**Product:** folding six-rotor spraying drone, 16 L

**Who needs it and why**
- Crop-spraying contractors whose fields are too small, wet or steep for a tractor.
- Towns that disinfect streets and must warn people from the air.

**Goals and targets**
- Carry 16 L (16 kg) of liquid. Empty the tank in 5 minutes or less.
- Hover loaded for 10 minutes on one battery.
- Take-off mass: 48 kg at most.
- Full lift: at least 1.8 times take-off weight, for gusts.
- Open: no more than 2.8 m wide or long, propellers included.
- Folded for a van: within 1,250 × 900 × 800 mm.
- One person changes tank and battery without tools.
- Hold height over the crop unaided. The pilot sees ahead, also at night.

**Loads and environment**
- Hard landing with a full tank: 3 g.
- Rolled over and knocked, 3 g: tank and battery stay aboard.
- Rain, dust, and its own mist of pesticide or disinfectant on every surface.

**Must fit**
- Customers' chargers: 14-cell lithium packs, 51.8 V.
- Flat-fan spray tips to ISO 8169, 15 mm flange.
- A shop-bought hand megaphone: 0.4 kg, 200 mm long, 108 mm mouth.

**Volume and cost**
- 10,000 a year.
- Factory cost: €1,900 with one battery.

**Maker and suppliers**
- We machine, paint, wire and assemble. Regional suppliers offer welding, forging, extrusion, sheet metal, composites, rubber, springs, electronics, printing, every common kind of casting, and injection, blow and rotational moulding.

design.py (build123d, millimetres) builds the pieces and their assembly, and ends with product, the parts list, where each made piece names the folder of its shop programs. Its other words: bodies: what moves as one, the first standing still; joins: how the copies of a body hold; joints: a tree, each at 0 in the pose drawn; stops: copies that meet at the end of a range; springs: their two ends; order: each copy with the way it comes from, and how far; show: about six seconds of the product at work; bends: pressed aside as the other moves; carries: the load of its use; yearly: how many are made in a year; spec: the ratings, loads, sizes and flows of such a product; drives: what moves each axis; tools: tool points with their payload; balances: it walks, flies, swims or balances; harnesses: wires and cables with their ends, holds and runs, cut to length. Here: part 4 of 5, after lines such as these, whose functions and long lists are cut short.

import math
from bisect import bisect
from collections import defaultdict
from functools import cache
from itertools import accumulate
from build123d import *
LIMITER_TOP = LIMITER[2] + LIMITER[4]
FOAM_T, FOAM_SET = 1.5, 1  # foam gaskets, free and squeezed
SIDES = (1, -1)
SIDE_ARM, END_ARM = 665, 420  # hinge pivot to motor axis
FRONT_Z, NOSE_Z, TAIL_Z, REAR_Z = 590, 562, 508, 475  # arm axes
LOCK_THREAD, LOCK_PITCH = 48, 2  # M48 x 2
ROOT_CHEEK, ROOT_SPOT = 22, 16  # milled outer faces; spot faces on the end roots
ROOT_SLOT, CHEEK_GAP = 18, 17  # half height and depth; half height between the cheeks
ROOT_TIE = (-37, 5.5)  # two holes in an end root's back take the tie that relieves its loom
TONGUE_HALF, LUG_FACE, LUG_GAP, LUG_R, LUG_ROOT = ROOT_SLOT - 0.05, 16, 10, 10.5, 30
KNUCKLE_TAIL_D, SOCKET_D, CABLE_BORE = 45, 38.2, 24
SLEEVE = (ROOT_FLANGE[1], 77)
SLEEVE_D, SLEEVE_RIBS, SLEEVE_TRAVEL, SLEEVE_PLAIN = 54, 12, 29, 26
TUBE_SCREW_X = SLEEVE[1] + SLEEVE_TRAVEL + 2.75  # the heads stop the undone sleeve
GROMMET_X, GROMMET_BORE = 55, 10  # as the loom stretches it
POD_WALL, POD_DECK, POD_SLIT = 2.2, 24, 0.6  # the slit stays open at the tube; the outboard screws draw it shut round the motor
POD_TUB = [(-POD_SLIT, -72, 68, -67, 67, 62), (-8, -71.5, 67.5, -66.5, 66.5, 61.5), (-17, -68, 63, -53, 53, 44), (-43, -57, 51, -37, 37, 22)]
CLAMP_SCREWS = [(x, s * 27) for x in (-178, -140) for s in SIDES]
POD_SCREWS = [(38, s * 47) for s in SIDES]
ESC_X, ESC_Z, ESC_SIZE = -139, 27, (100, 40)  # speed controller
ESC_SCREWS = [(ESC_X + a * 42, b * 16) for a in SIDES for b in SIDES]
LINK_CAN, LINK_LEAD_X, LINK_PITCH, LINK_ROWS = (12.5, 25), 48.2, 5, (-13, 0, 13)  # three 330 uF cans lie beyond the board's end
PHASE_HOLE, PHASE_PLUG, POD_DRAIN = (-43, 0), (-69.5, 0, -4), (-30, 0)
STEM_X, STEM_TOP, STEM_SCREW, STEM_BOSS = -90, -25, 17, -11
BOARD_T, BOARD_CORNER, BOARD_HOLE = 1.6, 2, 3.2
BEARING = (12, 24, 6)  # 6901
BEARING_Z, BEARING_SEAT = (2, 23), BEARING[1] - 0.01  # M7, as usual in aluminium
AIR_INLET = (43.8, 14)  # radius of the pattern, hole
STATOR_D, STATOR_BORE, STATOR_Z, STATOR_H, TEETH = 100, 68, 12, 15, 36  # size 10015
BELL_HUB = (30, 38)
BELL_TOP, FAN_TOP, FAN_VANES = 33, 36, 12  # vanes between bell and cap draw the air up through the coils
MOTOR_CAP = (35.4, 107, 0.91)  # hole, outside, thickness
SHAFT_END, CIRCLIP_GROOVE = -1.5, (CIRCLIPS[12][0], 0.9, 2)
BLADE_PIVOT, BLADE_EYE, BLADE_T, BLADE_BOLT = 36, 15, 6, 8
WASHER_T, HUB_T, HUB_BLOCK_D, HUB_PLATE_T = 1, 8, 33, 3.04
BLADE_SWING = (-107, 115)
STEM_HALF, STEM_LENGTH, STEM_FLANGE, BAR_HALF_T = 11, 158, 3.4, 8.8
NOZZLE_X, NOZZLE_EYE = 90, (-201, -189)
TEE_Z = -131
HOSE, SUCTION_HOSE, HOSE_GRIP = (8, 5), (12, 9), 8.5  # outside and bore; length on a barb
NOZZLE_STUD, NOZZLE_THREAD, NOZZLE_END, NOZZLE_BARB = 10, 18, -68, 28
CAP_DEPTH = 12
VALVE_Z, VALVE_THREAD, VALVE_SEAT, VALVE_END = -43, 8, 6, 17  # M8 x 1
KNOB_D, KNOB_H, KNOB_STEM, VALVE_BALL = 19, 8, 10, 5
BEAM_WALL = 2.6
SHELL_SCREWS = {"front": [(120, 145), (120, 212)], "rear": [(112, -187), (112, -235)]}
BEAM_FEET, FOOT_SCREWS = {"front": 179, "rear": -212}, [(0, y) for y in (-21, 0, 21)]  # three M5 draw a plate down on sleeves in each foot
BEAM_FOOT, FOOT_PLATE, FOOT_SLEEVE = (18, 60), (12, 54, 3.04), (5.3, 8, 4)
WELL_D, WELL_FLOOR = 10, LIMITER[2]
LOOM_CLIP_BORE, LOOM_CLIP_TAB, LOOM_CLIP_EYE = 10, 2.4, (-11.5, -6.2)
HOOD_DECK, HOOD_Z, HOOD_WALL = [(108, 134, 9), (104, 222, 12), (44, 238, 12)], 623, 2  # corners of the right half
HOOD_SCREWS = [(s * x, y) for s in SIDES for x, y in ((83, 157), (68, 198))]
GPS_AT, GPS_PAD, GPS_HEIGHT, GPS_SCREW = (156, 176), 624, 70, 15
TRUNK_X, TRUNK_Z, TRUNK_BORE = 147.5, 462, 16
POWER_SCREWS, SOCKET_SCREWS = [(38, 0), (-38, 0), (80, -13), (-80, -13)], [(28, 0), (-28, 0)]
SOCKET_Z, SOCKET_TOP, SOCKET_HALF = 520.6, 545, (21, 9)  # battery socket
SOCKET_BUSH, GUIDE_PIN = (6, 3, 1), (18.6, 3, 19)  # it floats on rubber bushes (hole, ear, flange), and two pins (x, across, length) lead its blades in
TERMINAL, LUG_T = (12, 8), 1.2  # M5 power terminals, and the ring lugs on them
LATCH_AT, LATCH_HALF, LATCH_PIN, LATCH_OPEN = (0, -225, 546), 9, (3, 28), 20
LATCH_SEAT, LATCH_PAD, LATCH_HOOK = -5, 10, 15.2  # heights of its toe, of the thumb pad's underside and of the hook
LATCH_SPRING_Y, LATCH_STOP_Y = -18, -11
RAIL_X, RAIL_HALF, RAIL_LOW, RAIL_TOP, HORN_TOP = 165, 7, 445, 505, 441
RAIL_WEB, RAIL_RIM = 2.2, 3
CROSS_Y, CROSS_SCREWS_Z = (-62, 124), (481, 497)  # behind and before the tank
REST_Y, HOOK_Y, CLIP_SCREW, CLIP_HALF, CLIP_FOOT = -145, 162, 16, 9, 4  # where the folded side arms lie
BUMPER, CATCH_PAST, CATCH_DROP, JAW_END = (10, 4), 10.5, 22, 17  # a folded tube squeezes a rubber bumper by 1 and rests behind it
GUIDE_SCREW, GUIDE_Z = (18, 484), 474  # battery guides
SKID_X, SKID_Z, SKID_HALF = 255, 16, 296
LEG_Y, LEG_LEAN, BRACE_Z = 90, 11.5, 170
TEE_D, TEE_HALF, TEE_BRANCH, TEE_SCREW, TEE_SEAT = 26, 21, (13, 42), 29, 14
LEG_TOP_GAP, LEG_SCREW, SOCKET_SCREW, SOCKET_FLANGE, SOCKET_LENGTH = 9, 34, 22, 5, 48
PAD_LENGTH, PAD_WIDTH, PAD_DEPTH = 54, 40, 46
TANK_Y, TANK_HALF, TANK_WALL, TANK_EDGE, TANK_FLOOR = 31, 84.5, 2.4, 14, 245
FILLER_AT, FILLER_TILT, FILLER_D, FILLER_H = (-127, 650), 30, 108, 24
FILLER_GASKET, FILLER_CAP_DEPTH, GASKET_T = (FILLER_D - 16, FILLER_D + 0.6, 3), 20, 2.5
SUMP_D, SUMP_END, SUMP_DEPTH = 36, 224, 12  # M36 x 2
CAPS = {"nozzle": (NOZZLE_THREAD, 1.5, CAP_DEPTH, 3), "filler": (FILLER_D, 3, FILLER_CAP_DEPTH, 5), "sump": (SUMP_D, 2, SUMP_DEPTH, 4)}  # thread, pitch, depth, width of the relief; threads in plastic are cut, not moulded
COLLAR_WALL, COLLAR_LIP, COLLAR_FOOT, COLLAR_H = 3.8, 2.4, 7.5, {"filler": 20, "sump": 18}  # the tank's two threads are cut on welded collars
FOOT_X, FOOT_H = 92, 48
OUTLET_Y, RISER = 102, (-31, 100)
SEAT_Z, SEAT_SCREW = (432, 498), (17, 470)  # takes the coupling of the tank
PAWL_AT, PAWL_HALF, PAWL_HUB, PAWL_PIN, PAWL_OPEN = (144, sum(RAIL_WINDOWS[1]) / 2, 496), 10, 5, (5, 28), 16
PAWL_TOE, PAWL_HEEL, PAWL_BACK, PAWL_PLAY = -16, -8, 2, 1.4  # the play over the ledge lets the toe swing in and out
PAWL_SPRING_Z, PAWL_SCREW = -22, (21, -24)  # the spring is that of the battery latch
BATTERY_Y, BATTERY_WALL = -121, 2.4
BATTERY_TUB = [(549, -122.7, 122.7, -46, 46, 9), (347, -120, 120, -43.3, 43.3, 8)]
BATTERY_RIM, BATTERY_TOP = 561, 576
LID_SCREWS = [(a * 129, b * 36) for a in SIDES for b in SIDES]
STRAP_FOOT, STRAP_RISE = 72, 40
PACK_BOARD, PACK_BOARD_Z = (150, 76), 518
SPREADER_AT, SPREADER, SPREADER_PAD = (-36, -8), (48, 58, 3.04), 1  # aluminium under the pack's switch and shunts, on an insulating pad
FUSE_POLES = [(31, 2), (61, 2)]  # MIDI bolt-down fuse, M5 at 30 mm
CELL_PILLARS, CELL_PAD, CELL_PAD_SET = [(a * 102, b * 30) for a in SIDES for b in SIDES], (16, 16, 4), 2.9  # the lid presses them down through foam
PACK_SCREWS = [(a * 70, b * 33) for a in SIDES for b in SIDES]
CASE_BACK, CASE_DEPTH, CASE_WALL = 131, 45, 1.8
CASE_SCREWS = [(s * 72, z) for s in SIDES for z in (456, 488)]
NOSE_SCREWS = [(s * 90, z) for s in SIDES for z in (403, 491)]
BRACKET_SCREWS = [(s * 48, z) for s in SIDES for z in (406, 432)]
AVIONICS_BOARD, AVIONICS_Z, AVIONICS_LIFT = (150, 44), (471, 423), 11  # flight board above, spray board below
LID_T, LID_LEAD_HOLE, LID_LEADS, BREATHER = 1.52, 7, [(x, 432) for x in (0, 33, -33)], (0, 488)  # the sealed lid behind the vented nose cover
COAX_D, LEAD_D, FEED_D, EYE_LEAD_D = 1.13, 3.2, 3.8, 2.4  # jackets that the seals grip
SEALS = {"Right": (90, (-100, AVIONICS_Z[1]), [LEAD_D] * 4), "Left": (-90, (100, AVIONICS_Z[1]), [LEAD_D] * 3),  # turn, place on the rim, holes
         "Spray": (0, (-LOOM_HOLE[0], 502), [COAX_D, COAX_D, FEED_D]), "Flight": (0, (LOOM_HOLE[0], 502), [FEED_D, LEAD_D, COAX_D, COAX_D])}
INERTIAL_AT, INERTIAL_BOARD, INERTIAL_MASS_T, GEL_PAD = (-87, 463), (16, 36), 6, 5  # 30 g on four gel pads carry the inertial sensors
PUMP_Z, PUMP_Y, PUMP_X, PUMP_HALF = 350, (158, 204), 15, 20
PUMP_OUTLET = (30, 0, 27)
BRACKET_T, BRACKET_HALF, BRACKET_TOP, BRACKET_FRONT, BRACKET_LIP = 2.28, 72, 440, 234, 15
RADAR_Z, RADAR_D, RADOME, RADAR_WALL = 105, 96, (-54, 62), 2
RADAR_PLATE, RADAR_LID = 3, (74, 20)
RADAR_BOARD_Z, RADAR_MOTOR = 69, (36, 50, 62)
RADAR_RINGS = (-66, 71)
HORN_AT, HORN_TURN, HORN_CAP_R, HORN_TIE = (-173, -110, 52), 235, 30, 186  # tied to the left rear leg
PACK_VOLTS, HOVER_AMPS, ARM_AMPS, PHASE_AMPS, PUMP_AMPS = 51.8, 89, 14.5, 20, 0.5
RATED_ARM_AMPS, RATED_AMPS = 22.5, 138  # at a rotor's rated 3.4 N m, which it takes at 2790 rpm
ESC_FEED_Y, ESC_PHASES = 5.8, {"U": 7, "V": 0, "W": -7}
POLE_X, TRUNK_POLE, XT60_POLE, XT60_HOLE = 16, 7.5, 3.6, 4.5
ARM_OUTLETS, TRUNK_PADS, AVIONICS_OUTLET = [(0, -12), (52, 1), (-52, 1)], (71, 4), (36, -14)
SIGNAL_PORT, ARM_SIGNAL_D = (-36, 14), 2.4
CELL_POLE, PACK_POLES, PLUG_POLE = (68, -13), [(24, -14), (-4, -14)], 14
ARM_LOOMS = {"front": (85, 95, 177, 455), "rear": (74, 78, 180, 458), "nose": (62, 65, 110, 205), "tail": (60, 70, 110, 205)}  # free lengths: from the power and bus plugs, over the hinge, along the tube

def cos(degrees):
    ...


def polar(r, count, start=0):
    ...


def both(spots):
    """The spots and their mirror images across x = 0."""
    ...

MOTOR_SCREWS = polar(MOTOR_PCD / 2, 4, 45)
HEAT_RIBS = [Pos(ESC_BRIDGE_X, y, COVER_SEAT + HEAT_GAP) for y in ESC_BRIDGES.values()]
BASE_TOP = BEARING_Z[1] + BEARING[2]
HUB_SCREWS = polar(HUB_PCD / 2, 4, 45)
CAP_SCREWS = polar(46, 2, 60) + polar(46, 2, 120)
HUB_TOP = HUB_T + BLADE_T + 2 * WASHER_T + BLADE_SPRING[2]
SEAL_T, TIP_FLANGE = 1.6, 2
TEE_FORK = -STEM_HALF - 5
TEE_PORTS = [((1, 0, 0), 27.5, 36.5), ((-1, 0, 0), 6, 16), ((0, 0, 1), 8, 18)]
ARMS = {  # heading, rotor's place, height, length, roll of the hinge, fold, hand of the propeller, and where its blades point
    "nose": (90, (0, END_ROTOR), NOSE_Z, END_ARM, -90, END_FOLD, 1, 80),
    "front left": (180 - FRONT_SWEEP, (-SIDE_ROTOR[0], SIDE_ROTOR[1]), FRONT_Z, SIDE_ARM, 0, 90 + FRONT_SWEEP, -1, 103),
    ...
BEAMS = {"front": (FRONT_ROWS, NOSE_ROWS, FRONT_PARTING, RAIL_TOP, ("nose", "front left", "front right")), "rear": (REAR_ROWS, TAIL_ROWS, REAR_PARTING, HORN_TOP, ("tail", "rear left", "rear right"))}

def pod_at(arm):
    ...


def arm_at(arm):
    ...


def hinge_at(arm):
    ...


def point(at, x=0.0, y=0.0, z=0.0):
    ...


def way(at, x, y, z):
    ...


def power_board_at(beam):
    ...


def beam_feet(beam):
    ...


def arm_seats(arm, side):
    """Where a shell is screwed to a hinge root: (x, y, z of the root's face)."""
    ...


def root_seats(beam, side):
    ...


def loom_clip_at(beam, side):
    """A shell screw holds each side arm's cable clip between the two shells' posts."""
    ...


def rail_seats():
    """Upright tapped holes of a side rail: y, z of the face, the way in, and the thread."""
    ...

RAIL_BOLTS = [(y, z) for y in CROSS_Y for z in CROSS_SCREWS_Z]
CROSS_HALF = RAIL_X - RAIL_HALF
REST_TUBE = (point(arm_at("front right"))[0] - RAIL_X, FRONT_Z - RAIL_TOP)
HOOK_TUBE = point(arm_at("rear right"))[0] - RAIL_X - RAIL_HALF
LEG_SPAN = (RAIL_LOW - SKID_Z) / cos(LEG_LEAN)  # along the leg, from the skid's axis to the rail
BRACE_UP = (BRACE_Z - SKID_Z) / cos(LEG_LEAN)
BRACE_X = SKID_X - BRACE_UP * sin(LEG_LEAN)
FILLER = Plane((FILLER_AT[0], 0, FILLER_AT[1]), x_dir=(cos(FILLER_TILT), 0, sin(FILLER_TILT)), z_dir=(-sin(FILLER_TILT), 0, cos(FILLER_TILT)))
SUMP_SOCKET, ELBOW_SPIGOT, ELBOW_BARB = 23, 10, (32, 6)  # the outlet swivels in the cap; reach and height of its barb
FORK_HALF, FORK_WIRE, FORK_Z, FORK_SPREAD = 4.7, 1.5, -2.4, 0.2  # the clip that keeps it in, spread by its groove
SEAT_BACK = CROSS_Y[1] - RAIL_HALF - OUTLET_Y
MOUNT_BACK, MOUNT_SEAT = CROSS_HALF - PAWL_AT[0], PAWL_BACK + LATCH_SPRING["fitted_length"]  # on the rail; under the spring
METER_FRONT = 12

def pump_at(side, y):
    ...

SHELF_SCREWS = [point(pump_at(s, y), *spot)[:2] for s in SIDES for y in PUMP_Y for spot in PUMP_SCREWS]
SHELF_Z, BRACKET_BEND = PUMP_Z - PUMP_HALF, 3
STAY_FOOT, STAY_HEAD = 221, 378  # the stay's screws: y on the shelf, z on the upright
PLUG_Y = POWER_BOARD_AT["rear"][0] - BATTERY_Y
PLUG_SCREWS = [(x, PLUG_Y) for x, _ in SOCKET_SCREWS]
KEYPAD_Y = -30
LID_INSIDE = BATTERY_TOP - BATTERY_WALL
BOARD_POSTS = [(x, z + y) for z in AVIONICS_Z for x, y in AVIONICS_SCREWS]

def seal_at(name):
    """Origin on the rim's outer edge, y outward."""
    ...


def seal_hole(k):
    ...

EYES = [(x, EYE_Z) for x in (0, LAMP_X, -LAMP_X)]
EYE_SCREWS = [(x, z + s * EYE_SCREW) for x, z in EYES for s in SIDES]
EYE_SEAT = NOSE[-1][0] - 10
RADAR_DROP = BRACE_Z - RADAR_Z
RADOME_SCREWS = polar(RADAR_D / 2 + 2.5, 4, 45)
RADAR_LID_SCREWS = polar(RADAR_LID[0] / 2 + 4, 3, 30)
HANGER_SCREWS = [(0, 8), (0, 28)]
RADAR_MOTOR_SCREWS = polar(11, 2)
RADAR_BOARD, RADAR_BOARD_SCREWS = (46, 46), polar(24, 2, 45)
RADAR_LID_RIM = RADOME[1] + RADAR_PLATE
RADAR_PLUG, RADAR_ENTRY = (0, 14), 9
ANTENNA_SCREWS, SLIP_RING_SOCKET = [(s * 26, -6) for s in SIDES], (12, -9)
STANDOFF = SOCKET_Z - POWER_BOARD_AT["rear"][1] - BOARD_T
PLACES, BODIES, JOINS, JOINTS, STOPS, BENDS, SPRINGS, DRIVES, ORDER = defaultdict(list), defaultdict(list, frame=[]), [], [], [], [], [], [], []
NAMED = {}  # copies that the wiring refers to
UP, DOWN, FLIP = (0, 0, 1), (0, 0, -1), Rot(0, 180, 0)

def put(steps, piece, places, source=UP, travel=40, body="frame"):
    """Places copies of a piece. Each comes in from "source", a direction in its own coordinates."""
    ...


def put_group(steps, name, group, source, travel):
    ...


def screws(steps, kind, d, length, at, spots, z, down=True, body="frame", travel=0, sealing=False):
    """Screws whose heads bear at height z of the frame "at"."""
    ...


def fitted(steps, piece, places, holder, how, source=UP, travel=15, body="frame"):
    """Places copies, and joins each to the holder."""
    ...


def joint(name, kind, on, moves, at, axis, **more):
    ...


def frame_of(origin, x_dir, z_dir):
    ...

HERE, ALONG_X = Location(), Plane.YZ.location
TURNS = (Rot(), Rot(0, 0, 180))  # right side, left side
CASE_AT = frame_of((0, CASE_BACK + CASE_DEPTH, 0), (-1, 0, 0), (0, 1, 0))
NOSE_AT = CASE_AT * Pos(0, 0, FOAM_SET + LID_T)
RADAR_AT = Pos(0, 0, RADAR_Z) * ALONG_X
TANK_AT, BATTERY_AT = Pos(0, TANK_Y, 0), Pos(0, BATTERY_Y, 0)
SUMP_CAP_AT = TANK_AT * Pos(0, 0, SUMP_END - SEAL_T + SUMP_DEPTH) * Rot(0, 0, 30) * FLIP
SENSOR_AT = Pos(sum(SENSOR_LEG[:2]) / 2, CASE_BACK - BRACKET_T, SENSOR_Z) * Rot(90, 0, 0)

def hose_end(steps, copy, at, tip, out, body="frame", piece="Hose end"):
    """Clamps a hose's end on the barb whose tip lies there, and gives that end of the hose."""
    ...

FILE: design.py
def fit_rails():
    put(ORDER, "Side rail", Pos(RAIL_X, 0, 0))
    put(ORDER, "Cross rail", Pos(0, CROSS_Y[0], 0) * TURNS[1], (1, 0, 0))
    put(ORDER, "Cross rail", Pos(0, CROSS_Y[1], 0), (-1, 0, 0))
    for k, y in enumerate(CROSS_Y, 1):
        JOINS.append([put(ORDER, "Trunk grommet", Pos(TRUNK_X - 1, y - RAIL_WEB / 2, TRUNK_Z) * Rot(90, 0, 0), UP, 15), f"Cross rail-{k}", "press"])
    screws(ORDER, "ISO4762", 4, 25, ALONG_X, RAIL_BOLTS, RAIL_X + RAIL_HALF)
    put(ORDER, "Side rail", Pos(-RAIL_X, 0, 0), (-1, 0, 0))
    screws(ORDER, "ISO4762", 4, 25, ALONG_X, RAIL_BOLTS, -RAIL_X - RAIL_HALF, False)
    for side, turn in zip(SIDES, TURNS):
        guide = Pos(side * CROSS_HALF, BATTERY_Y, 0) * turn
        put(ORDER, "Battery guide", guide, (-1, 0, 0))
        screws(ORDER, "ISO4762", 4, 12, guide * ALONG_X, both([GUIDE_SCREW]), -3, False, travel=55)
        rest = "Arm rest", Pos(side * RAIL_X, REST_Y, RAIL_TOP) * turn, Pos(REST_TUBE[0] + CATCH_PAST, 0, REST_TUBE[1] - CATCH_DROP) * FLIP
        hook = "Arm hook", frame_of((side * (RAIL_X + RAIL_HALF), HOOK_Y, REAR_Z), DOWN, (side, 0, 0)), Pos(CATCH_DROP, 0, HOOK_TUBE + CATCH_PAST) * ALONG_X
        for piece, at, jaw in (rest, hook):
            holder = put(ORDER, piece, at)
            screws(ORDER, "ISO4762", 4, 12, at, [(0, s * CLIP_SCREW) for s in SIDES], CLIP_FOOT)
            NAMED[piece, side] = holder, put(ORDER, "Arm catch", at * jaw, DOWN, 10)
            JOINS.append([*NAMED[piece, side], "glue"])


def fit_radar(steps):
    radar, at = [], RADAR_AT
    base = put(radar, "Radar base", at)
    fitted(radar, "Radome gasket", [at * Pos(0, 0, RADOME[1] + FOAM_SET - FOAM_T)], base, "glue", DOWN)
    fitted(radar, "Radar lid gasket", [at * Pos(0, 0, RADAR_LID_RIM - FOAM_SET)], base, "glue")
    motor = put(radar, "Radar motor", at, DOWN)
    rotor = put([], "Radar rotor", at, body="radar")
    radar[-1]["put"].append(rotor)
    screws(radar, "ISO7380", 3, 8, at, RADAR_MOTOR_SCREWS, RADAR_LID_RIM)
    put(radar, "Antenna holder", at, DOWN, body="radar")
    screws(radar, "ISO7380", 3, 6, at, polar(13, 2, 90), RADAR_MOTOR[0] - 2.5, False, "radar")
    put(radar, "Radar antenna", at * Pos(0, 1.6, ANTENNA_SCREWS[0][1]) * Rot(-0.5, 0, 0), (0, 1, 0), body="radar")
    screws(radar, "ISO7380", 3, 8, at * Plane.XZ.location, ANTENNA_SCREWS, 1.56, body="radar")
    put(radar, "Radome", at, DOWN, 130)
    screws(radar, "TAPPING", 2.9, 9.5, at, RADOME_SCREWS, RADAR_LID_RIM)
    put(radar, "Radar board", at * Pos(0, 0, RADAR_BOARD_Z))
    screws(radar, "ISO7380", 3, 6, at, RADAR_BOARD_SCREWS, RADAR_BOARD_Z + BOARD_T)
    lid = put(radar, "Radar lid", at)
    JOINS.append([put(radar, "Radar grommet", at * Pos(*RADAR_PLUG, RADAR_LID_RIM + RADAR_LID[1]), UP, 10), lid, "press"])
    screws(radar, "ISO7380", 3, 5, at, RADAR_LID_SCREWS, RADAR_LID_RIM + 2)
    put(radar, "Radar hanger", at, DOWN)
    screws(radar, "TAPPING", 2.9, 9.5, at, HANGER_SCREWS, RADOME[0] - RADAR_PLATE, False)
    joint("radar", "hinge", "frame", "radar", at, UP)
    DRIVES.append({"joint": "radar", "by": [motor, rotor], "rated": 0.03, "peak": 0.08, "speed": 5400})
    put_group(steps, "radar unit", radar, (1, 0, 0), 300)
    screws(steps, "ISO7380", 4, 30, at * ALONG_X, [(RADAR_DROP, z) for z in RADAR_RINGS], TEE_SEAT)


def leg_at(turn, y):
    return turn * Pos(SKID_X, y, SKID_Z) * Rot(0, -LEG_LEAN, 0)


def fit_landing_gear():
    gear, tees, sockets = [], [], []
    put(gear, "Cross bar", Pos(0, 0, BRACE_Z) * ALONG_X)
    fit_radar(gear)
    for side, turn in zip(SIDES, TURNS):
        steps = []
        put(steps, "Brace", leg_at(turn, 0) * frame_of((0, 0, BRACE_UP), (1, 0, 0), (0, -1, 0)))
        tees.append(turn * Pos(BRACE_X, 0, BRACE_Z) * Rot(0, 0, 90))
        put(steps, "Tube tee", tees[-1], (1, 0, 0), 110)
        for end in SIDES:
            leg = leg_at(turn, end * LEG_Y)
            tees += [leg * frame_of((0, 0, BRACE_UP), (0, 0, end), (1, 0, 0)), leg * ALONG_X]
            sockets.append(leg * Pos(0, 0, LEG_SPAN))
            put(steps, "Tube tee", tees[-2], (0, -1, 0))
            NAMED["leg", side, end * side] = put(steps, "Leg", leg, UP, 180)
            put(steps, "Tube tee", tees[-1], (0, -1, 0))
            put(steps, "Leg socket", sockets[-1], UP, 50)
        skid = turn * frame_of((SKID_X, 0, SKID_Z), (1, 0, 0), (0, -1, 0))
        tube = put(steps, "Skid", skid * Rot(0, 0, LEG_LEAN), UP, 420)
        JOINS.extend([pad, tube, "press"] for pad in put(steps, "Skid pad", [skid * flip * Pos(0, 0, SKID_HALF - PAD_DEPTH) for flip in (Rot(), FLIP)], UP, 55))
        put_group(gear, f"{'right' if side > 0 else 'left'} legs", steps, (side, 0, 0), 40)
    for tee in tees:
        screws(gear, "TAPPING", 3.9, 32, tee, [(0, 0), (0, TEE_SCREW)], TEE_SEAT)
    for socket in sockets:
        screws(gear, "ISO7380", 4, 30, socket * ALONG_X, [(0, -LEG_SCREW)], TEE_SEAT - 0.05)
    put_group(ORDER, "landing gear", gear, DOWN, 60)
    screws(ORDER, "ISO4762", 4, 12, HERE, both([(RAIL_X, y) for y, z, *_ in rail_seats() if z == RAIL_LOW]), RAIL_LOW - SOCKET_FLANGE, False)


def o_ring(steps, at, length, body="frame"):
    """On a spigot that points along z of "at"."""
    return put(steps, "O-ring", at * Pos(0, 0, length - 4), UP, 8, body)


def fit_avionics():
    case, pumps, at = [], [], CASE_AT
    put(pumps, "Pump bracket", HERE)
    put(pumps, "Manifold", Pos(0, 0, PUMP_Z), (0, 1, 0), 120)
    for k, (side, y) in enumerate(((s, y) for s in SIDES for y in PUMP_Y), 1):
        unit, place, name = [], pump_at(side, y), f"pump {k}"
        NAMED["pump", side, y] = pump = put(unit, "Pump", place)
        rotor = put([], "Pump rotor", place, body=name)
        unit[-1]["put"].append(rotor)
        o_ring(unit, place * Rot(0, -90, 0), 10)
        put_group(pumps, name, unit, (side, 0, 0), 60)
        joint(name, "hinge", "frame", name, place, (1, 0, 0))
        DRIVES.append({"joint": name, "by": [pump, rotor], "rated": 0.06, "peak": 0.12, "speed": 18000})
    screws(pumps, "ISO7380", 3, 8, HERE, SHELF_SCREWS, SHELF_Z - BRACKET_T, False)
    put(pumps, "Pump stay", HERE, UP, 115)
    screws(pumps, "TAPPING", 3.9, 16, HERE, [(0, STAY_FOOT)], SHELF_Z - BRACKET_T, False)
    screws(pumps, "TAPPING", 3.9, 16, at, [(0, STAY_HEAD)], -CASE_DEPTH - BRACKET_T, False)
    meter, place = [], Pos(0, OUTLET_Y, PUMP_Z)
    put(meter, "Flow meter", place)
    o_ring(meter, Pos(0, OUTLET_Y, SEAT_Z[0]), 11)
    o_ring(meter, place * Pos(0, METER_FRONT, 0) * Rot(-90, 0, 0), 11)
    put_group(pumps, "meter", meter, (0, -1, 0), 30)
    JOINS.append([put(pumps, "Level sensor", SENSOR_AT), "Pump bracket-1", "glue"])
    put(case, "Avionics case", at)
    put_group(case, "pumps", pumps, DOWN, 80)
    screws(case, "ISO7380", 4, 10, at, BRACKET_SCREWS, -CASE_DEPTH - BRACKET_T, False)
    put_group(ORDER, "avionics", case, DOWN, 70)
    ORDER[-1] = {"put": ["@avionics"], "path": [[0, 0, -12], [0, 160, 0]]}
    screws(ORDER, "ISO4762", 4, 12, at, CASE_SCREWS, CASE_WALL - CASE_DEPTH)
    ORDER.append({"put": [put([], "Tank seat", Pos(0, OUTLET_Y, 0))], "path": [[0, 0, 12], [0, -20, 0], [0, 0, 70]]})
    screws(ORDER, "ISO4762", 4, 12, Plane.XZ.location, both([SEAT_SCREW]), 3.5 - OUTLET_Y - SEAT_BACK)
    for piece, z in zip(("Flight board", "Spray board"), AVIONICS_Z):
        put(ORDER, piece, at * Pos(0, z, AVIONICS_LIFT - CASE_DEPTH), UP, 60)
    screws(ORDER, "ISO7380", 3, 6, at, BOARD_POSTS, AVIONICS_LIFT - CASE_DEPTH + BOARD_T)
    unit, place = [], at * Pos(*INERTIAL_AT, CASE_WALL - CASE_DEPTH + GEL_PAD + INERTIAL_MASS_T)
    mass = put(unit, "Inertial mass", place)
    fitted(unit, "Inertial board", [place], mass, "glue")
    corners = [place * Pos(a * (INERTIAL_BOARD[0] - GEL_PAD) / 2, b * (INERTIAL_BOARD[1] - GEL_PAD) / 2, -INERTIAL_MASS_T) for a in SIDES for b in SIDES]
    JOINS.extend([pad, "Avionics case-1", "glue"] for pad in fitted(unit, "Gel pad", corners, mass, "glue", DOWN))
    put_group(ORDER, "inertial unit", unit, way(at, *UP), 60)


def fit_nose_cover():
    plate, cover, at = [], [], NOSE_AT
    for name in SEALS:
        put(ORDER, f"{name} cable seal", CASE_AT * seal_at(name), UP, 20)  # shut in by the lid
    lid = put(plate, "Avionics lid", at * Pos(0, 0, -LID_T))
    fitted(plate, "Avionics gasket", [at * Pos(0, 0, -LID_T - FOAM_T)], lid, "glue", DOWN)
    fitted(plate, "Lid grommet", [at * Pos(*spot) for spot in LID_LEADS], lid, "press")
    fitted(plate, "Breather", [at * Pos(*BREATHER)], lid, "glue")
    put_group(ORDER, "lid", plate, (0, 1, 0), 45)
    put(cover, "Nose cover", at)
    put(cover, "Camera", at * Pos(*EYES[0], EYE_SEAT), DOWN, 70)
    put(cover, "Spotlight", [at * Pos(*spot, EYE_SEAT) for spot in EYES[1:]], DOWN, 70)
    screws(cover, "TAPPING", 2.9, 9.5, at, EYE_SCREWS, EYE_SEAT - 2, False)
    put_group(ORDER, "nose", cover, (0, 1, 0), 45)
    screws(ORDER, "ISO7380", 3, 10, at, NOSE_SCREWS, 2.5)


def fit_motor(steps, arm):
    motor, bell, body, spin = [], [], f"{arm} arm", f"{arm} rotor"
    at = pod_at(arm) * Pos(0, 0, POD_DECK)
    rotor = at * Rot(0, 0, ARMS[arm][7] - ARMS[arm][0])
    base = put(motor, "Motor base", at, body=body)
    JOINS.append([put(motor, "Motor grommet", at * Pos(-AIR_INLET[0], 0, 0) * FLIP, UP, 10, body), base, "press"])
    for z, source in zip(BEARING_Z, (DOWN, UP)):
        if source == UP:
            put(motor, "Bearing spacer", at * Pos(0, 0, BEARING_Z[0] + BEARING[2] + 0.05), UP, 25, spin)
        JOINS.append([put(motor, "Bearing outer ring", at * Pos(0, 0, z), source, 20, body), base, "press"])
        motor[-1]["put"].append(put([], "Bearing inner ring", at * Pos(0, 0, z), body=spin))
    put(motor, "Wave spring", at * Pos(0, 0, BASE_TOP), UP, 10, spin)
    NAMED["stator", arm] = stator = put(motor, "Stator", at, body=body)
    hub = put(bell, "Motor bell", rotor, body=spin)
    shaft = put(bell, "Motor shaft", rotor, UP, 45, spin)
    magnets = put(bell, "Magnet ring", rotor, DOWN, 40, spin)
    put(bell, "Motor cap", rotor * Pos(0, 0, FAN_TOP), UP, 10, spin)
    screws(bell, "ISO7380", 3, 5, rotor, CAP_SCREWS, FAN_TOP + MOTOR_CAP[2], body=spin)
    put_group(motor, f"{arm} bell", bell, UP, 45)
    put(motor, "Circlip", rotor * Pos(0, 0, CIRCLIP_GROOVE[1] + 0.05), DOWN, 10, spin)
    put_group(steps, f"{arm} motor", motor, UP, 30)
    screws(steps, "ISO4762", 4, 12, at, MOTOR_SCREWS, -LIMITER_TOP, False, body)
    JOINS.extend([[stator, base, "glue"], [shaft, hub, "press"], [magnets, hub, "glue"]])
    joint(spin, "hinge", body, spin, at, (0, 0, ARMS[arm][6]))
    DRIVES.append({"joint": spin, "by": [stator, magnets], "rated": 3.4, "peak": 5.5, "speed": 20100})


def fit_propeller(arm):
    steps, spin, hand = [], f"{arm} rotor", ARMS[arm][6]
    at = pod_at(arm) * Pos(0, 0, POD_DECK + BELL_HUB[1]) * Rot(0, 0, ARMS[arm][7] - ARMS[arm][0])
    pivots = [at * turn * Pos(BLADE_PIVOT, 0, HUB_T) for turn in TURNS]
    put(steps, "Blade hub", at, body=spin)
    washers = put(steps, "Blade washer", pivots, UP, 15, spin)
    for k, (pivot, washer) in enumerate(zip(pivots, washers), 1):
        name = f"{arm} blade {k}"
        copy = put(steps, "Blade CCW" if hand > 0 else "Blade CW", pivot * Pos(0, 0, WASHER_T + BLADE_T / 2), UP, 30, name)
        joint(name, "hinge", spin, name, pivot, (0, 0, hand), range=BLADE_SWING, holds_by=[washer, copy])
    put(steps, "Blade washer", [pivot * Pos(0, 0, WASHER_T + BLADE_T) for pivot in pivots], UP, 15, spin)
    put(steps, "Blade spring", [pivot * Pos(0, 0, 2 * WASHER_T + BLADE_T) for pivot in pivots], UP, 15, spin)
    put(steps, "Hub plate", at * Pos(0, 0, HUB_TOP), UP, 15, spin)
    put(steps, "Blade bolt", pivots, UP, 25, spin)
    put_group(ORDER, f"{arm} propeller", steps, UP, 30)
    screws(ORDER, "ISO4762", 3, 25, at, HUB_SCREWS, HUB_TOP + HUB_PLATE_T, body=spin)


def bar_at(arm):
    return pod_at(arm) * Pos(STEM_X, 0, STEM_TOP)


def fit_spray_bar(arm):
    body, at, pump = f"{arm} arm", bar_at(arm), (1 if "right" in arm else -1, PUMP_Y[arm.startswith("front")])
    nozzles = [at * Pos(s * NOZZLE_X, 0, NOZZLE_EYE[0]) * TURNS[1] for s in SIDES]
    ends, valves = [n * Pos(0, 0, NOZZLE_END - SEAL_T) * FLIP for n in nozzles], [n * Pos(VALVE_SEAT + 1.5, 0, VALVE_Z) * ALONG_X for n in nozzles]
    bar = put(ORDER, "Spray bar", at, DOWN, 30, body)
    screws(ORDER, "TAPPING", 3.9, 16, at, both([(STEM_SCREW, 0)]), -STEM_FLANGE, False, body)
    fork, (far, *near) = [], [(at * Pos(TEE_FORK, 0, TEE_Z), Vector(out) * end, out, body) for out, _, end in TEE_PORTS]
    tee = put(fork, "Hose tee", at * Pos(0, 0, TEE_Z), body=body)
    clamped = [hose_end(fork, tee, *port) for port in near]
    put_group(ORDER, f"{arm} tee", fork, way(at, -1, 0, 0), 50)
    NAMED["tee ends", arm] = [hose_end(ORDER, tee, *far), *clamped]
    JOINS.append([tee, bar, "press"])
    holders = put(ORDER, "Nozzle body", nozzles, DOWN, 40, body)
    put(ORDER, "Nozzle nut", [n * Pos(0, 0, NOZZLE_EYE[1] - NOZZLE_EYE[0]) for n in nozzles], UP, 20, body)
    put(ORDER, "Tip strainer", ends, UP, 28, body)
    put(ORDER, "Spray tip", ends, UP, 15, body)
    put(ORDER, "Nozzle cap", [e * Pos(0, 0, TIP_FLANGE - CAP_DEPTH) for e in ends], UP, 25, body)
    put(ORDER, "Valve ball", valves, UP, 15, body)
    put(ORDER, "Valve knob", [v * Pos(0, 0, KNOB_STEM + 2) for v in valves], UP, 15, body)
    NAMED["nozzle ends", arm] = [hose_end(ORDER, copy, n, (0, 0, NOZZLE_BARB), UP, body) for copy, n in zip(holders, nozzles)]
    NAMED["pump end", arm] = hose_end(ORDER, NAMED["pump", *pump], pump_at(*pump), PUMP_OUTLET, (1, 0, 0))


UNLOCKED = 360 * SLEEVE_TRAVEL / LOCK_PITCH


def stowed(arm, outward=60):
    """Sleeve undone and both blades laid together along the arm; the rear arms' blades point outward, clear of the front hoses."""
    heading, _, _, _, roll, _, hand, angle = ARMS[arm]
    splay = outward * cos(roll) if arm.startswith("rear") else 0
    return {f"{arm} lock": UNLOCKED, f"{arm} rotor": round(hand * (heading + 90 + splay - angle)) % 360, f"{arm} blade 1": 90 * hand, f"{arm} blade 2": -90 * hand}

def fit_arm(arm):
    steps, lower, body = [], [], f"{arm} arm"
    hinge, pod, fold, side = hinge_at(arm), pod_at(arm), ARMS[arm][5], 1 if "right" in arm else -1
    long = ARMS[arm][3] == SIDE_ARM
    knuckle = put(steps, "Knuckle", hinge, body=body)
    JOINS.extend([bush, knuckle, "press"] for bush in put(steps, "Hinge bush", [hinge * flip * Pos(0, 0, LUG_FACE) for flip in (Rot(), FLIP)], UP, 15, body))
    NAMED["grommet", arm] = grommet = put(steps, "Arm grommet", hinge * Pos(GROMMET_X, 0, 0), (1, 0, 0), 70, body)
    sleeve = put(steps, "Lock sleeve", hinge * Pos(SLEEVE[0], 0, 0) * ALONG_X, UP, 90, f"{arm} sleeve")
    NAMED["tube", arm] = tube = put(steps, "Long arm tube" if long else "Short arm tube", arm_at(arm), (1, 0, 0), 60, body)
    JOINS.extend([[grommet, knuckle, "press"], [tube, knuckle, "glue"]])
    for flip in (Rot(), Rot(180, 0, 0)):
        screws(steps, "ISO4762", 3, 5, hinge * flip, [(TUBE_SCREW_X, 0)], KNUCKLE_TAIL_D / 2, body=body)
    NAMED["root", arm] = root = put(steps, "Side root" if long else "End root", hinge, (-1, 0, 0), 70)
    pin = arm_at(arm) if long else hinge  # head up
    put(steps, "Hinge pin", pin, UP, 55)
    put(steps, "Pin circlip", pin * Pos(0, 0, -ROOT_CHEEK - 0.05) * FLIP, UP, 10)
    NAMED["pod", arm] = put(steps, "Pod upper", pod, body=body)
    fitted(steps, "Limiter", [pod * Pos(*spot, POD_DECK) * FLIP for spot in MOTOR_SCREWS], NAMED["pod", arm], "press", UP, 30, body)
    fit_motor(steps, arm)
    bench, cooler, deck, board = [], [], pod * Pos(ESC_X, 0, POD_DECK), pod * Pos(ESC_X, 0, ESC_Z)
    NAMED["controller", arm] = controller = put(bench, "Controller board", board, body=body)  # cans and leads are soldered on the bench
    fitted(bench, "Link capacitor", [board * Pos(LINK_LEAD_X, y) for y in LINK_ROWS], controller, "solder", body=body)
    JOINS.append([put(bench, "Controller gasket", deck, DOWN, body=body), NAMED["pod", arm], "glue"])
    put_group(steps, f"{arm} controller", bench, UP, 40)
    cover = put(cooler, "Controller cover", deck, body=body)
    JOINS.extend([pad, cover, "glue"] for pad in put(cooler, "Heat pad", [deck * rib for rib in HEAT_RIBS], DOWN, 12, body))
    put_group(steps, f"{arm} cooler", cooler, UP, 40)
    screws(steps, "TAPPING", 2.9, 13, pod, ESC_SCREWS, ESC_Z + BOARD_T + 2.5, body=body, sealing=True)
    tub_ = put(lower, "Pod lower", pod, body=body)
    NAMED["lamp", arm] = lamp = put(lower, "Arm lamp", pod, UP, 45, body)
    if arm.startswith("front"):
        NAMED["radio", arm] = put(lower, "Radio antenna", pod * Pos(0, 0, POD_TUB[-1][0]), DOWN, 15, body)
        put(lower, "Antenna nut", pod * Pos(0, 0, POD_TUB[-1][0] + POD_WALL), UP, 45, body)
    put_group(steps, f"{arm} tub", lower, DOWN, 40)
    screws(steps, "TAPPING", 3.9, 16, pod, CLAMP_SCREWS, -4.5, False, body)
    screws(steps, "TAPPING", 2.9, 13, pod, POD_SCREWS, -3, False, body)
    JOINS.extend([[lamp, tub_, "glue"], [tub_, tube, "clamp"], [NAMED["pod", arm], tube, "clamp"]])
    put_group(ORDER, body, steps, UP, 80)
    joint(f"{arm} lock", "screw", body, f"{arm} sleeve", hinge, (1, 0, 0), pitch=LOCK_PITCH, range=[0, UNLOCKED])
    after = stowed(arm)
    if arm.startswith("front"):  # the rear arm of that side folds first
        other = arm.replace("front", "rear")
        after = {**stowed(other), f"{other} fold": ARMS[other][5], **after}
    if long:  # and the end arms' blades are out of the way
        after = {**{name: angle for end in ("nose", "tail") for name, angle in stowed(end).items() if "lock" not in name}, **after}
    joint(f"{arm} fold", "hinge", "frame", body, hinge, UP, range=[0, fold], after=after, holds_by=[sleeve, root])
    rest = [knuckle, f"{'Front' if arm == 'nose' else 'Rear'} beam lower-1"]
    if long:
        holder, catch = NAMED["Arm rest" if arm.startswith("front") else "Arm hook", side]
        rest = [tube, holder]
        BENDS.append([catch, tube])
    STOPS.append({"joint": f"{arm} lock", "at": 0, "between": [sleeve, root]})
    STOPS.extend([{"joint": f"{arm} fold", "at": 0, "between": [knuckle, root]}, {"joint": f"{arm} fold", "at": fold, "between": rest}])


def limiters(steps, beam, side, shell):
    fitted(steps, "Limiter", [Pos(*seat) * (Rot() if side > 0 else FLIP) for seat in root_seats(beam, side)], shell, "press", UP, 50)


def screw_root(arm, side):
    for x, y, z in arm_seats(arm, side):
        screws(ORDER, "ISO7380", 4, 10, HERE, [(x, y)], z + side * LIMITER_TOP, side > 0, travel=40)


def trunk_poles(beam):
    """Plus and minus, on the aircraft's right."""
    x, y = TRUNK_PADS
    return [(x if beam == "front" else -x, y + s * TRUNK_POLE) for s in SIDES]


def fit_power_module(beam):
    """All its soldering is done on the bench."""
    bench, board = [], power_board_at(beam)
    NAMED["power", beam] = copy = put(bench, "Power board", board)
    NAMED["terminals", beam] = fitted(bench, "Power terminal", [board * Pos(*spot, BOARD_T) for spot in trunk_poles(beam)], copy, "solder")
    if beam == "rear":
        head, top = [], board * Pos(0, 0, BOARD_T + STANDOFF)
        put(bench, "Standoff", [board * Pos(*spot, BOARD_T) for spot in SOCKET_SCREWS], UP, 15)
        screws(bench, "ISO7380", 3, 8, board, SOCKET_SCREWS, 0, False)
        fitted(head, "Socket bush", [top * Pos(*spot) for spot in SOCKET_SCREWS], put(head, "Battery socket", top), "press")
        put_group(bench, "socket", head, UP, 20)
        screws(bench, "ISO7380", 3, 10, top, SOCKET_SCREWS, SOCKET_BUSH[1] + 2 * SOCKET_BUSH[2])
    put_group(ORDER, f"{beam} power module", bench, UP, 70)
    screws(ORDER, "ISO7380", 3, 8, board, POWER_SCREWS, BOARD_T)
    screws(ORDER, "ISO4762", 5, 8, board, trunk_poles(beam), BOARD_T + TERMINAL[1] + LUG_T)


def fit_beam(beam):
    bench, feet = [], beam_feet(beam)
    lower = put(bench, f"{beam.capitalize()} beam lower", HERE)
    limiters(bench, beam, -1, lower)
    fitted(bench, "Foot sleeve", [foot * Pos(*spot) for foot in feet for spot in FOOT_SCREWS], lower, "press", DOWN)
    fitted(bench, "Insert", [power_board_at(beam) * Pos(*spot) for spot in POWER_SCREWS], lower, "press")  # knurled and melted in
    put_group(ORDER, f"{beam} lower shell", bench, UP, 60)
    put(ORDER, "Foot plate", [foot * Pos(0, 0, FOOT_SLEEVE[2]) for foot in feet])
    for foot in feet:
        screws(ORDER, "ISO4762", 5, 16, foot, FOOT_SCREWS, FOOT_SLEEVE[2] + FOOT_PLATE[2])
    fit_power_module(beam)
    for side in SIDES:
        NAMED["clip", beam, side] = put(ORDER, "Cable clip", loom_clip_at(beam, side), UP, 20)
    for arm in BEAMS[beam][4]:
        fit_arm(arm)
        screw_root(arm, -1)


def fit_latch(steps, shell):
    at = Pos(LATCH_AT)
    seat = at * Pos(0, LATCH_SPRING_Y, LATCH_SEAT)
    spring = put(steps, "Latch spring", seat, UP, 20)
    latch = put(steps, "Battery latch", at, UP, 25, "latch")
    fitted(steps, "Latch pin", [at * Pos(-LATCH_PIN[1] / 2, 0, 0) * ALONG_X], shell, "press", UP, 32)
    joint("latch", "hinge", "frame", "latch", at, (1, 0, 0), range=[0, LATCH_OPEN])
    STOPS.extend({"joint": "latch", "at": angle, "between": [latch, shell]} for angle in (0, LATCH_OPEN))
    SPRINGS.append({"copy": spring, "from": ["frame", point(seat)], "to": ["latch", point(at, 0, LATCH_SPRING_Y, LATCH_PAD)]})


def close_beam(beam):
    upper = []
    shell = put(upper, f"{beam.capitalize()} beam upper", HERE)
    limiters(upper, beam, 1, shell)
    if beam == "front":
        pads = [Pos(x, y, GPS_PAD) for x, y in both([GPS_AT])]
        JOINS.extend([antenna, shell, "glue"] for antenna in put(upper, "Satellite antenna", pads))
        put(upper, "Antenna dome", pads, UP, 70)
        for pad in pads:
            screws(upper, "TAPPING", 2.9, 9.5, pad, [(0, s * GPS_SCREW) for s in SIDES], -BEAM_WALL, False)
    else:
        fit_latch(upper, shell)
    put_group(ORDER, f"{beam} shell", upper, UP, 90)
    for arm in BEAMS[beam][4]:
        screw_root(arm, 1)
    screws(ORDER, "TAPPING", 3.9, 16, HERE, both(SHELL_SCREWS[beam]), BEAMS[beam][2] + WELL_FLOOR)
    if beam == "front":
        put(ORDER, "Hood lid", Pos(0, 0, HOOD_Z))
        screws(ORDER, "TAPPING", 2.9, 9.5, HERE, HOOD_SCREWS, HOOD_Z + 2.4, travel=30)


TANK_LIFT, BATTERY_LIFT = 420, 220


def fit_tank_latch(side, turn):
    """Built on the bench, and screwed on from inside the empty bay."""
    bench, name = [], f"{'right' if side > 0 else 'left'} tank latch"
    at = Pos(side * PAWL_AT[0], *PAWL_AT[1:]) * turn
    plate = at * Pos(MOUNT_BACK, 0, 0) * Plane.YZ.location
    seat = at * Pos(MOUNT_SEAT, 0, PAWL_SPRING_Z) * Rot(0, -90, 0)
    mount = put(bench, "Tank latch mount", at)
    fitted(bench, "Limiter", [plate * Pos(*spot) * FLIP for spot in both([PAWL_SCREW])], mount, "press")
    spring = put(bench, "Latch spring", seat, UP, 25)
    pawl = put(bench, "Tank latch", at, (-1, 0, 0), 40, name)
    fitted(bench, "Tank latch pin", [at * Plane.XZ.offset(-PAWL_PIN[1] / 2).location], mount, "press", UP, 32)
    put_group(ORDER, name, bench, (-side, 0, 0), 30)
    screws(ORDER, "ISO4762", 4, 12, plate, both([PAWL_SCREW]), -LIMITER_TOP, False)
    joint(name, "hinge", "frame", name, at, (0, -1, 0), range=[0, PAWL_OPEN])
    STOPS.extend({"joint": name, "at": angle, "between": [pawl, mount]} for angle in (0, PAWL_OPEN))
    SPRINGS.append({"copy": spring, "from": ["frame", point(seat)], "to": [name, point(at, PAWL_BACK, 0, PAWL_SPRING_Z)]})
    return name


def fit_tank():
    tank, cap, at = [], [], TANK_AT
    latches = [fit_tank_latch(side, turn) for side, turn in zip(SIDES, TURNS)]
    shell = put(tank, "Tank", at, body="tank")
    feet = put(tank, "Tank foot", [at * Pos(s * FOOT_X, 0, TANK_FLOOR) for s in SIDES], DOWN, 20, "tank")
    coupling = put(tank, "Tank coupling", Pos(0, OUTLET_Y, SEAT_Z[1]), (0, 1, 0), 40, "tank")
    collars = [put(tank, f"{kind.capitalize()} collar", at * mouth * Pos(0, 0, -COLLAR_H[kind]), UP, 25, "tank") for kind, mouth in (("filler", FILLER.offset(FILLER_H).location), ("sump", Pos(0, 0, SUMP_END) * FLIP))]
    JOINS.extend([copy, shell, "weld"] for copy in [*feet, coupling, *collars])
    o_ring(tank, Pos(0, OUTLET_Y, SEAT_Z[1]) * FLIP, 16, "tank")
    put(tank, "Sump strainer", at * Pos(0, 0, SUMP_END - SEAL_T), DOWN, 30, "tank")
    put(tank, "Sump cap", SUMP_CAP_AT, UP, 30, "tank")
    outlet, swivel = [], SUMP_CAP_AT * Pos(0, 0, SUMP_SOCKET)
    elbow = put(outlet, "Sump elbow", swivel, body="tank")
    o_ring(outlet, swivel * FLIP, ELBOW_SPIGOT, "tank")
    put_group(tank, "outlet", outlet, DOWN, 20)
    fitted(tank, "Fork clip", [swivel * Pos(0, 0, FORK_Z)], elbow, "clamp", (1, 0, 0), 25, "tank")
    NAMED["suction ends"] = [hose_end(tank, *barb_, "tank", "Suction hose end") for barb_ in ((elbow, swivel, (0, *ELBOW_BARB), (0, 1, 0)), (coupling, HERE, (*RISER, SEAT_Z[1] - 10), DOWN))]
    put_group(ORDER, "tank", tank, UP, TANK_LIFT)
    mouth = at * FILLER.location * Pos(0, 0, FILLER_H + GASKET_T)
    lid = put(cap, "Filler cap", mouth * Pos(0, 0, -FILLER_CAP_DEPTH), body="filler cap")
    JOINS.append([put(cap, "Filler gasket", mouth * Pos(0, 0, -3), DOWN, 25, "filler cap"), lid, "press"])
    JOINS.append([put(cap, "Tank vent", mouth * Pos(0, 0, 2.6), UP, 10, "filler cap"), lid, "press"])
    put_group(ORDER, "cap", cap, way(mouth, *UP), 30)
    joint("tank", "slide", "frame", "tank", at * Pos(0, 0, RAIL_TOP), UP, range=[0, TANK_LIFT], comes_out=True, after=dict.fromkeys(latches, PAWL_OPEN), holds_by="hand")  # lifted by its handle; let go, it falls home and both latches lock it
    joint("filler cap", "screw", "tank", "filler cap", mouth, UP, pitch=CAPS["filler"][1], range=[0, 2400], comes_out=True)
    STOPS.append({"joint": "tank", "at": 0, "between": [shell, "Side rail-1"]})


def fit_battery():
    pack, top, at, body = [], [], BATTERY_AT, "battery"
    case = put(pack, "Battery case", at, body=body)
    stuck = put(pack, "Battery foot", [at * Pos(a * 106, b * 30, BATTERY_TUB[1][0]) for a in SIDES for b in SIDES], DOWN, 10, body)
    JOINS.extend([copy, case, "glue"] for copy in stuck)
    put(pack, "Cell stack", at, UP, 220, body)
    put(pack, "Cell frame", at, UP, 70, body)
    bench, place = [], at * Pos(0, 0, PACK_BOARD_Z)  # soldered on the bench, away from the cells
    board = put(bench, "Pack board", place, body=body)
    NAMED["terminals", body] = fitted(bench, "Power terminal", [place * Pos(*spot, BOARD_T) for spot in both([CELL_POLE]) + FUSE_POLES], board, "solder", body=body)
    pad, = fitted(bench, "Spreader pad", [place * Pos(SPREADER_AT)], board, "glue", DOWN, body=body)
    fitted(bench, "Heat spreader", [place * Pos(*SPREADER_AT, -SPREADER_PAD - SPREADER[2])], pad, "glue", DOWN, body=body)
    put_group(pack, "pack module", bench, UP, 50)
    screws(pack, "TAPPING", 2.9, 9.5, place, PACK_SCREWS, BOARD_T, body=body)
    put(pack, "Main fuse", place * Pos(*FUSE_POLES[0], BOARD_T + TERMINAL[1]), body=body)
    screws(pack, "ISO4762", 5, 8, place, both([CELL_POLE]) + FUSE_POLES, BOARD_T + TERMINAL[1] + LUG_T, body=body)
    put(pack, "Battery plug", at * Pos(0, PLUG_Y, SOCKET_TOP), body=body)
    screws(pack, "TAPPING", 2.9, 9.5, at, PLUG_SCREWS, SOCKET_TOP + 13, body=body)
    lid = put(top, "Battery lid", at, body=body)
    JOINS.append([put(top, "Battery keypad", at * Pos(0, KEYPAD_Y, BATTERY_TOP), UP, 10, body), lid, "glue"])
    JOINS.extend([pad, lid, "glue"] for pad in put(top, "Cell pad", [at * Pos(*spot, LID_INSIDE) for spot in CELL_PILLARS], DOWN, 20, body))
    put_group(pack, "battery top", top, UP, 45)
    screws(pack, "TAPPING", 2.9, 9.5, at, LID_SCREWS, BATTERY_RIM + 2.5, body=body, sealing=True)
    JOINS.append([lid, case, "glue"])  # the bead of sealant
    put(pack, "Battery handle", at * Pos(0, 0, BATTERY_TOP), UP, 20, body)
    screws(pack, "TAPPING", 3.9, 16, at, both([(STRAP_FOOT, 0)]), BATTERY_TOP + 4, body=body)
    put_group(ORDER, body, pack, UP, BATTERY_LIFT)
    joint(body, "slide", "frame", body, at * Pos(0, 0, SOCKET_TOP), UP, range=[0, BATTERY_LIFT], comes_out=True, after={"latch": LATCH_OPEN}, holds_by="hand")  # lifted by its handle; let go, it falls home and latches
    STOPS.append({"joint": body, "at": 0, "between": [case, "Battery guide-1"]})


def fit_megaphone():
    at = Pos(*HORN_AT) * Rot(0, 0, HORN_TURN)
    ORDER.append({"put": [put([], f"Megaphone {part}", at) for part in ("horn", "driver", "body", "cap")], "from": (0, -1, 0), "travel": 120})
    tie = put([], "Megaphone tie", Pos(*HORN_AT))
    ORDER.append({"put": [tie], "in_place": "tied"})
    JOINS.extend([[tie, "Megaphone cap-1", "tie"], [tie, NAMED["leg", -1, -1], "tie"]])


SIDE_ARMS = [arm for arm in ARMS if ARMS[arm][3] == SIDE_ARM]
fit_rails()
fit_avionics()
for each in BEAMS:
    fit_beam(each)
for each in BEAMS:
    close_beam(each)
fit_landing_gear()
for each in SIDE_ARMS:
    fit_spray_bar(each)
fit_nose_cover()
for each in ARMS:
    fit_propeller(each)
fit_tank()
fit_battery()
fit_megaphone()


# ---- Wiring
# Rails
#   VBAT  51.8 V (58.8 V full), 89 A at loaded hover, 138 A rated, 240 A for seconds: cells, pack board (fuses, shunts, switch, precharge), plug and socket, rear power board, trunk, front power board
#   +12V  1 A each, stepped down on the controller, flight, spray and pack boards once VBAT is over 36 V; +3V3 on each board for its logic
# Buses
#   CAN   flight board to the six controllers only, in screened pairs, each with a throttle pulse line as its reserve
#   CAN2  flight board to spray board, radar and battery, whose port is isolated
# Loads
#   6 rotor motors, 43 A peak     controller board in the pod     40 A fuse, AWG12 pair and signal cable through the arm; three AWG14 phase leads with a plug
#   6 position lamps              switch on the controller board  AWG26 pair in the pod
#   4 pumps, 0.5 A                fused outputs of the spray board  four-core lead with command and tachometer
#   radar motor and front end     radar board, fed by the spray board  four-core lead down the right front leg
#   flow meter, level sensor      inputs of the spray board       their own leads
#   camera, 2 spotlights          flight board                    leads through the lid's grommets
#   2 inertial sensors            flight board                    six limp wires
#   2 RTK and 2 radio antennas    flight board                    coaxial leads
#   battery button                pack board, which opens the minus lead and so cuts all drives  six-wire tail

HARNESSES = []
FLIGHT, SPRAY, PACK = "Flight board-1", "Spray board-1", "Pack board-1"
COLOURS = ("red", "black", "yellow", "green", "blue", "white", "brown", "orange", "grey", "violet", "pink")
BUS, SERVICE_BUS = ["CANH", "CANL"], ["CAN2H", "CAN2L"]
THROTTLES = [f"THROTTLE{k}" for k in range(1, 7)]
SIGNALS = [*BUS, *SERVICE_BUS, "GND", *THROTTLES]  # each power board takes the first three throttles and hands the others on
INERTIAL_LINES = ["+3V3", "GND", "SCL1", "SDA1", "SCL2", "SDA2"]
KEYPAD_LINES = ["GND", "BUTTON", *(f"LED{n}" for n in range(1, 5))]


def harness(name, after, ends, ways, holds=None, wires=(), cables=(), covers=()):
    """Each way lists one run: an end or hold, the free length to the next, and the points that it is led past."""
    runs = [{"via": via, "cover": covers[k]} if k < len(covers) else via for k, via in enumerate(ways)]
    HARNESSES.append({"name": name, "after": after, "ends": ends, "holds": holds or {}, "runs": runs, "wires": list(wires), "cables": list(cables)})


def on_board(copy, number, **more):
    return {"board": copy, "ref": f"J{number}", **more}


def on_unit(copy, at, place, out, by="lead"):
    return {"on": copy, "by": by, "at": point(at, *place), "out": way(at, *out)}


def tie(copy, at, place, along):
    return {"tie": copy, "at": point(at, *place), "along": way(at, *along)}


def through(at, *places):
    return [point(at, *place) for place in places]


def jacketed(a, b, nets, d, mm2=0.05, amps=0.05):
    """A round cable, pin to pin; amps holds for its first two cores. A bus runs in twisted pairs, the motors' bus in screened ones."""
    cores = [[net, str(k), str(k), colour, amps if k < 3 else 0.05] for k, (net, colour) in enumerate(zip(nets, COLOURS), 1)]
    kind = f"{(len(nets) + 1) // 2}x2x{mm2} screened" if BUS[0] in nets else f"2x2x{mm2}" if SERVICE_BUS[0] in nets else f"{len(nets)}x{mm2}"
    return {"kind": f"{kind} thin-wall cable", "d": d, "from": a, "to": b, "cores": cores}


def lead(name, after, a, b, stations, holds, *cable):
    harness(name, after, {"a": a, "b": b}, [["a", *stations, "b"]], holds, cables=[jacketed("a", "b", *cable)])


def lug(terminal, at, spot, out, barrel):
    """A tubular cable lug with an M5 palm; barrel is the section that it is sold for."""
    return {**on_unit(terminal, at, (*spot, BOARD_T + TERMINAL[1]), out, "ring M5"), "row": UP, "mm2": barrel}


def link(name, after, a, b, stations, nets, gauge, amps, holds=None, cover=None):
    """One run of like wires, pin to pin; amps holds for the first two, or lists them all."""
    amps = amps if isinstance(amps, list) else [amps, amps, *[0.05] * len(nets)]
    colours = ["black"] if nets in (["GND"], ["PACK-"]) else COLOURS * 3
    wires = [[net, f"a.{k}", f"b.{k}", f"AWG{gauge} silicone {colour}", current] for k, (net, colour, current) in enumerate(zip(nets, colours, amps), 1)]
    harness(name, after, {"a": a, "b": b}, [["a", *stations, "b"]], holds, wires, covers=[cover] if cover else [])


def coax(a, b):
    return {"kind": "coax 1.13", "d": 1.13, "from": a, "to": b}


def hose(name, after, a, b, stations, holds=None, size=HOSE):
    harness(name, after, {"a": a, "b": b}, [["a", *stations, "b"]], holds, cables=[{"kind": f"PU hose {size[0]}x{size[1]} black", "d": size[0], "from": "a", "to": "b"}])


def sealed(name, k):
    """The hold in one hole of a cable seal."""
    (x, z), at = seal_hole(k), CASE_AT * seal_at(name)
    return {"seal": {"by": f"{name} cable seal-1", "at": point(at, x, -1.15, z), "along": way(at, 0, 1, 0), "after": f"{name} cable seal-1"}}


def coax_seal(side, outer):
    return sealed("Spray", 1 - outer) if side > 0 else sealed("Flight", 2 + outer)


def wire_arm(arm, beam):
    name, side, pod, hinge = arm.capitalize(), 1 if "right" in arm else -1, pod_at(arm), hinge_at(arm)
    board, controller, plugged = NAMED["power", beam], NAMED["controller", arm], f"@{arm} arm"
    outlet = 3 if arm not in SIDE_ARMS else 5 if (side > 0) == (beam == "front") else 7
    ends = {"power": on_board(board, outlet, after=plugged, fitted_in_place=True), "bus": on_board(board, outlet + 1, after=plugged, fitted_in_place=True),
            "pod": on_board(controller, 1, out=DOWN, after=controller), "command": on_board(controller, 4, out=DOWN, after=controller)}
    holds = {"root": tie(NAMED["root", arm], hinge, (ROOT_TIE[0], GROMMET_BORE / 2 + 0.2 - ROOT_SLOT, 0), (1, 0, 0)), "grommet": {"by": NAMED["grommet", arm], "at": point(hinge, GROMMET_X), "along": way(hinge, 1, 0, 0)}}
    if arm in SIDE_ARMS:
        holds["root"] = {"by": NAMED["clip", beam, side], "at": point(loom_clip_at(beam, side), 0, *LOOM_CLIP_EYE), "along": [side, 0, 0], "after": plugged}
    power, bus, fold, tube = ARM_LOOMS[arm.split()[0]]
    holds["fork"] = {"at": point(pod, -170), "along": way(pod, 1, 0, 0)}
    ways = [["root", fold, *through(hinge, (-25, 5, 0) if arm in SIDE_ARMS else (-17, -1, 0), (0, 10.5, 0), (24, 4, 0)), "grommet"], ["grommet", tube, "fork"], ["power", power, "root"], ["bus", bus, "root"],
            ["fork", 74, *through(pod, (-128, 0, 3), (-116, 0, 13)), "pod"], ["fork", 82, *through(pod, (-128, 3, -4), (-111, 6, 7)), "command"]]
    cables, laid = [jacketed("bus", "command", [*BUS, "GND", f"{THROTTLES[outlet // 2 - 1]}>THROTTLE"], ARM_SIGNAL_D)], f"@{arm} controller"
    if ("radio", arm) in NAMED:
        ends |= {"antenna": on_unit(NAMED["radio", arm], pod, (0, 0, POD_TUB[-1][0] + 8), UP), "radio": on_board(FLIGHT, 4 + (side < 0), exit=(side, 0, 0), after=plugged)}
        holds |= coax_seal(side, 0)
        ways += [["fork", 205, *through(pod, (-120, 11, -7), (-60, 15, -6), (-20, 22, -12)), "antenna"], ["radio", 35, "seal", 125, (side * 66, 170, 530), (side * 75, 180, 566), "root"]]
        cables.append(coax("antenna", "radio"))
    wires = [[f"ARM{outlet // 2}>VBAT", "power.2", "pod.1", "AWG12 silicone red", RATED_ARM_AMPS], ["GND", "power.1", "pod.2", "AWG12 silicone black", RATED_ARM_AMPS]]
    harness(f"{name} arm", laid, ends, ways, holds, wires, cables, ["braid", "braid"])
    stator = on_unit(NAMED["stator", arm], pod, (*PHASE_HOLE, POD_DECK + STATOR_Z - 2.5), DOWN)
    half = lambda s, other: {"by": "MR60", "at": point(pod, *PHASE_PLUG), "out": way(pod, s, 0, 0), "row": way(pod, 0, 1, 0), "mates": f"{name} {other}.b", "body": f"{arm} arm", "fitted_in_place": True}
    link(f"{name} motor", laid, stator, half(1, "phases"), [47], list(ESC_PHASES), 14, [PHASE_AMPS] * 3)
    link(f"{name} phases", laid, on_board(controller, 2, out=DOWN, after=controller), half(-1, "motor"), [41], list(ESC_PHASES), 14, [PHASE_AMPS] * 3)
    lamp = {**on_unit(NAMED["lamp", arm], pod, (55, 0, -16.5), UP, "JST GH 2"), "row": way(pod, 0, 1, 0), "fitted_in_place": True}
    dab = {"dab": {"by": "glue", "on": NAMED["pod", arm], "at": point(pod, -35, -20.4, 4), "along": way(pod, -1, 0, 0)}}
    stations = [135, *through(pod, (42, -6, -6), (12, -20, -20)), "dab", 92, point(pod, -98, -17, 6)]
    link(f"{name} lamp", laid, lamp, on_board(controller, 3, out=DOWN, after=controller), stations, ["+12V", "LAMP"], 26, 0.04, dab)


def wire_trunk():
    ends, wires = {}, []
    for k, net in enumerate(("VBAT", "GND")):
        ends |= {f"{beam} {net}": lug(NAMED["terminals", beam][k], power_board_at(beam), trunk_poles(beam)[k], (trunk_poles(beam)[k][0], 0, 0), 10) for beam in BEAMS}
        wires.append([net, f"rear {net}.1", f"front {net}.1", f"AWG8 silicone {COLOURS[k]}", HOVER_AMPS - 3 * ARM_AMPS])
    ends |= {"front": on_board(NAMED["power", "front"], 15), "rear": on_board(NAMED["power", "rear"], 14, fitted_in_place=True)}
    holds = {f"rail {k}": tie("Side rail-1", HERE, (CROSS_HALF - 6.5, y, RAIL_LOW + 6), (0, 1, 0)) for k, y in enumerate((10, 48), 1)}
    holds |= {f"wall {k}": {"by": f"Trunk grommet-{k}", "at": [TRUNK_X - 1, y, TRUNK_Z], "along": [0, 1, 0]} for k, y in enumerate(CROSS_Y, 1)}
    holds |= {"rear fork": {"at": [116, -213, 470], "along": [1, 0, 0]}, "front fork": {"at": [112, 190, 545], "along": [1, -0.5, 0]}}
    tails = {"front VBAT": 39, "front GND": 33, "rear VBAT": 35, "rear GND": 38}
    ways = [["rear fork", 171, (141, -201, 466), (TRUNK_X, -175, TRUNK_Z + 4), "wall 1", 74, "rail 1", 38, "rail 2", 78, "wall 2", 140, (145, 158, 468), (140, 176, 500), (137, 178, 527), "front fork"],
            *([end, free, f"{end.split()[0]} fork"] for end, free in tails.items()), ["rear", 105, (58, -226, 490), (90, -224, 480), "rear fork"], ["front", 105, (58, 218, 555), "front fork"]]
    nets = [*SIGNALS[:5], *(f"{a}>{b}" for a, b in zip(THROTTLES[3:], THROTTLES))]
    harness("Trunk", "@rear power module", ends, ways, holds, wires, [jacketed("front", "rear", nets, LEAD_D)], ["braid"])


def wire_frame():
    front, rear, board = NAMED["power", "front"], NAMED["power", "rear"], power_board_at("rear")
    contact = lambda x, y: on_unit("Battery socket-1", board, (x, y, BOARD_T + STANDOFF), DOWN, "solder")
    for number, (net, s) in enumerate(zip(("VBAT", "GND"), SIDES), 1):
        link(f"Socket {net}", "@socket", contact(-s * POLE_X, 0), on_board(rear, number, out=UP), [60.3], [net], 4, HOVER_AMPS)
    link("Socket bus", "@socket", contact(-4, 7), on_board(rear, 13), [55], SERVICE_BUS, 26, 0.05, cover="twisted")
    lead("Spray feed", "@front power module", on_board(front, 11, keyed="label"), on_board(SPRAY, 1, keyed="label"), [90, (50, 176, 549), "seal", 85, (56, 169, 460)], sealed("Spray", 2), ["AUX1>VBAT", "GND", *SERVICE_BUS], FEED_D, 0.25, 2.4)
    lead("Flight feed", "@front power module", on_board(front, 12, keyed="label"), on_board(FLIGHT, 1, keyed="label"), [80, (-50, 178, 548), "seal", 48], sealed("Flight", 1), ["AUX2>VBAT", "GND"], LEAD_D, 0.25, 0.3)
    lead("Flight signals", "@front power module", on_board(front, 14), on_board(FLIGHT, 9), [160, (-40, 190, 560), "seal", 66], sealed("Flight", 0), SIGNALS, FEED_D)
    for k, side in enumerate(SIDES, 1):
        ends = {"a": on_unit(f"Satellite antenna-{k}", HERE, (side * GPS_AT[0], GPS_AT[1], GPS_PAD), DOWN), "b": on_board(FLIGHT, 1 + k, exit=UP)}
        harness(f"RTK lead {k}", "@front shell", ends, [["a", 180, (side * 146, 170, 605), (side * 95, 160, 585), (side * 70, 168, 530), "seal", 32, "b"]], coax_seal(side, 1), cables=[coax("a", "b")])
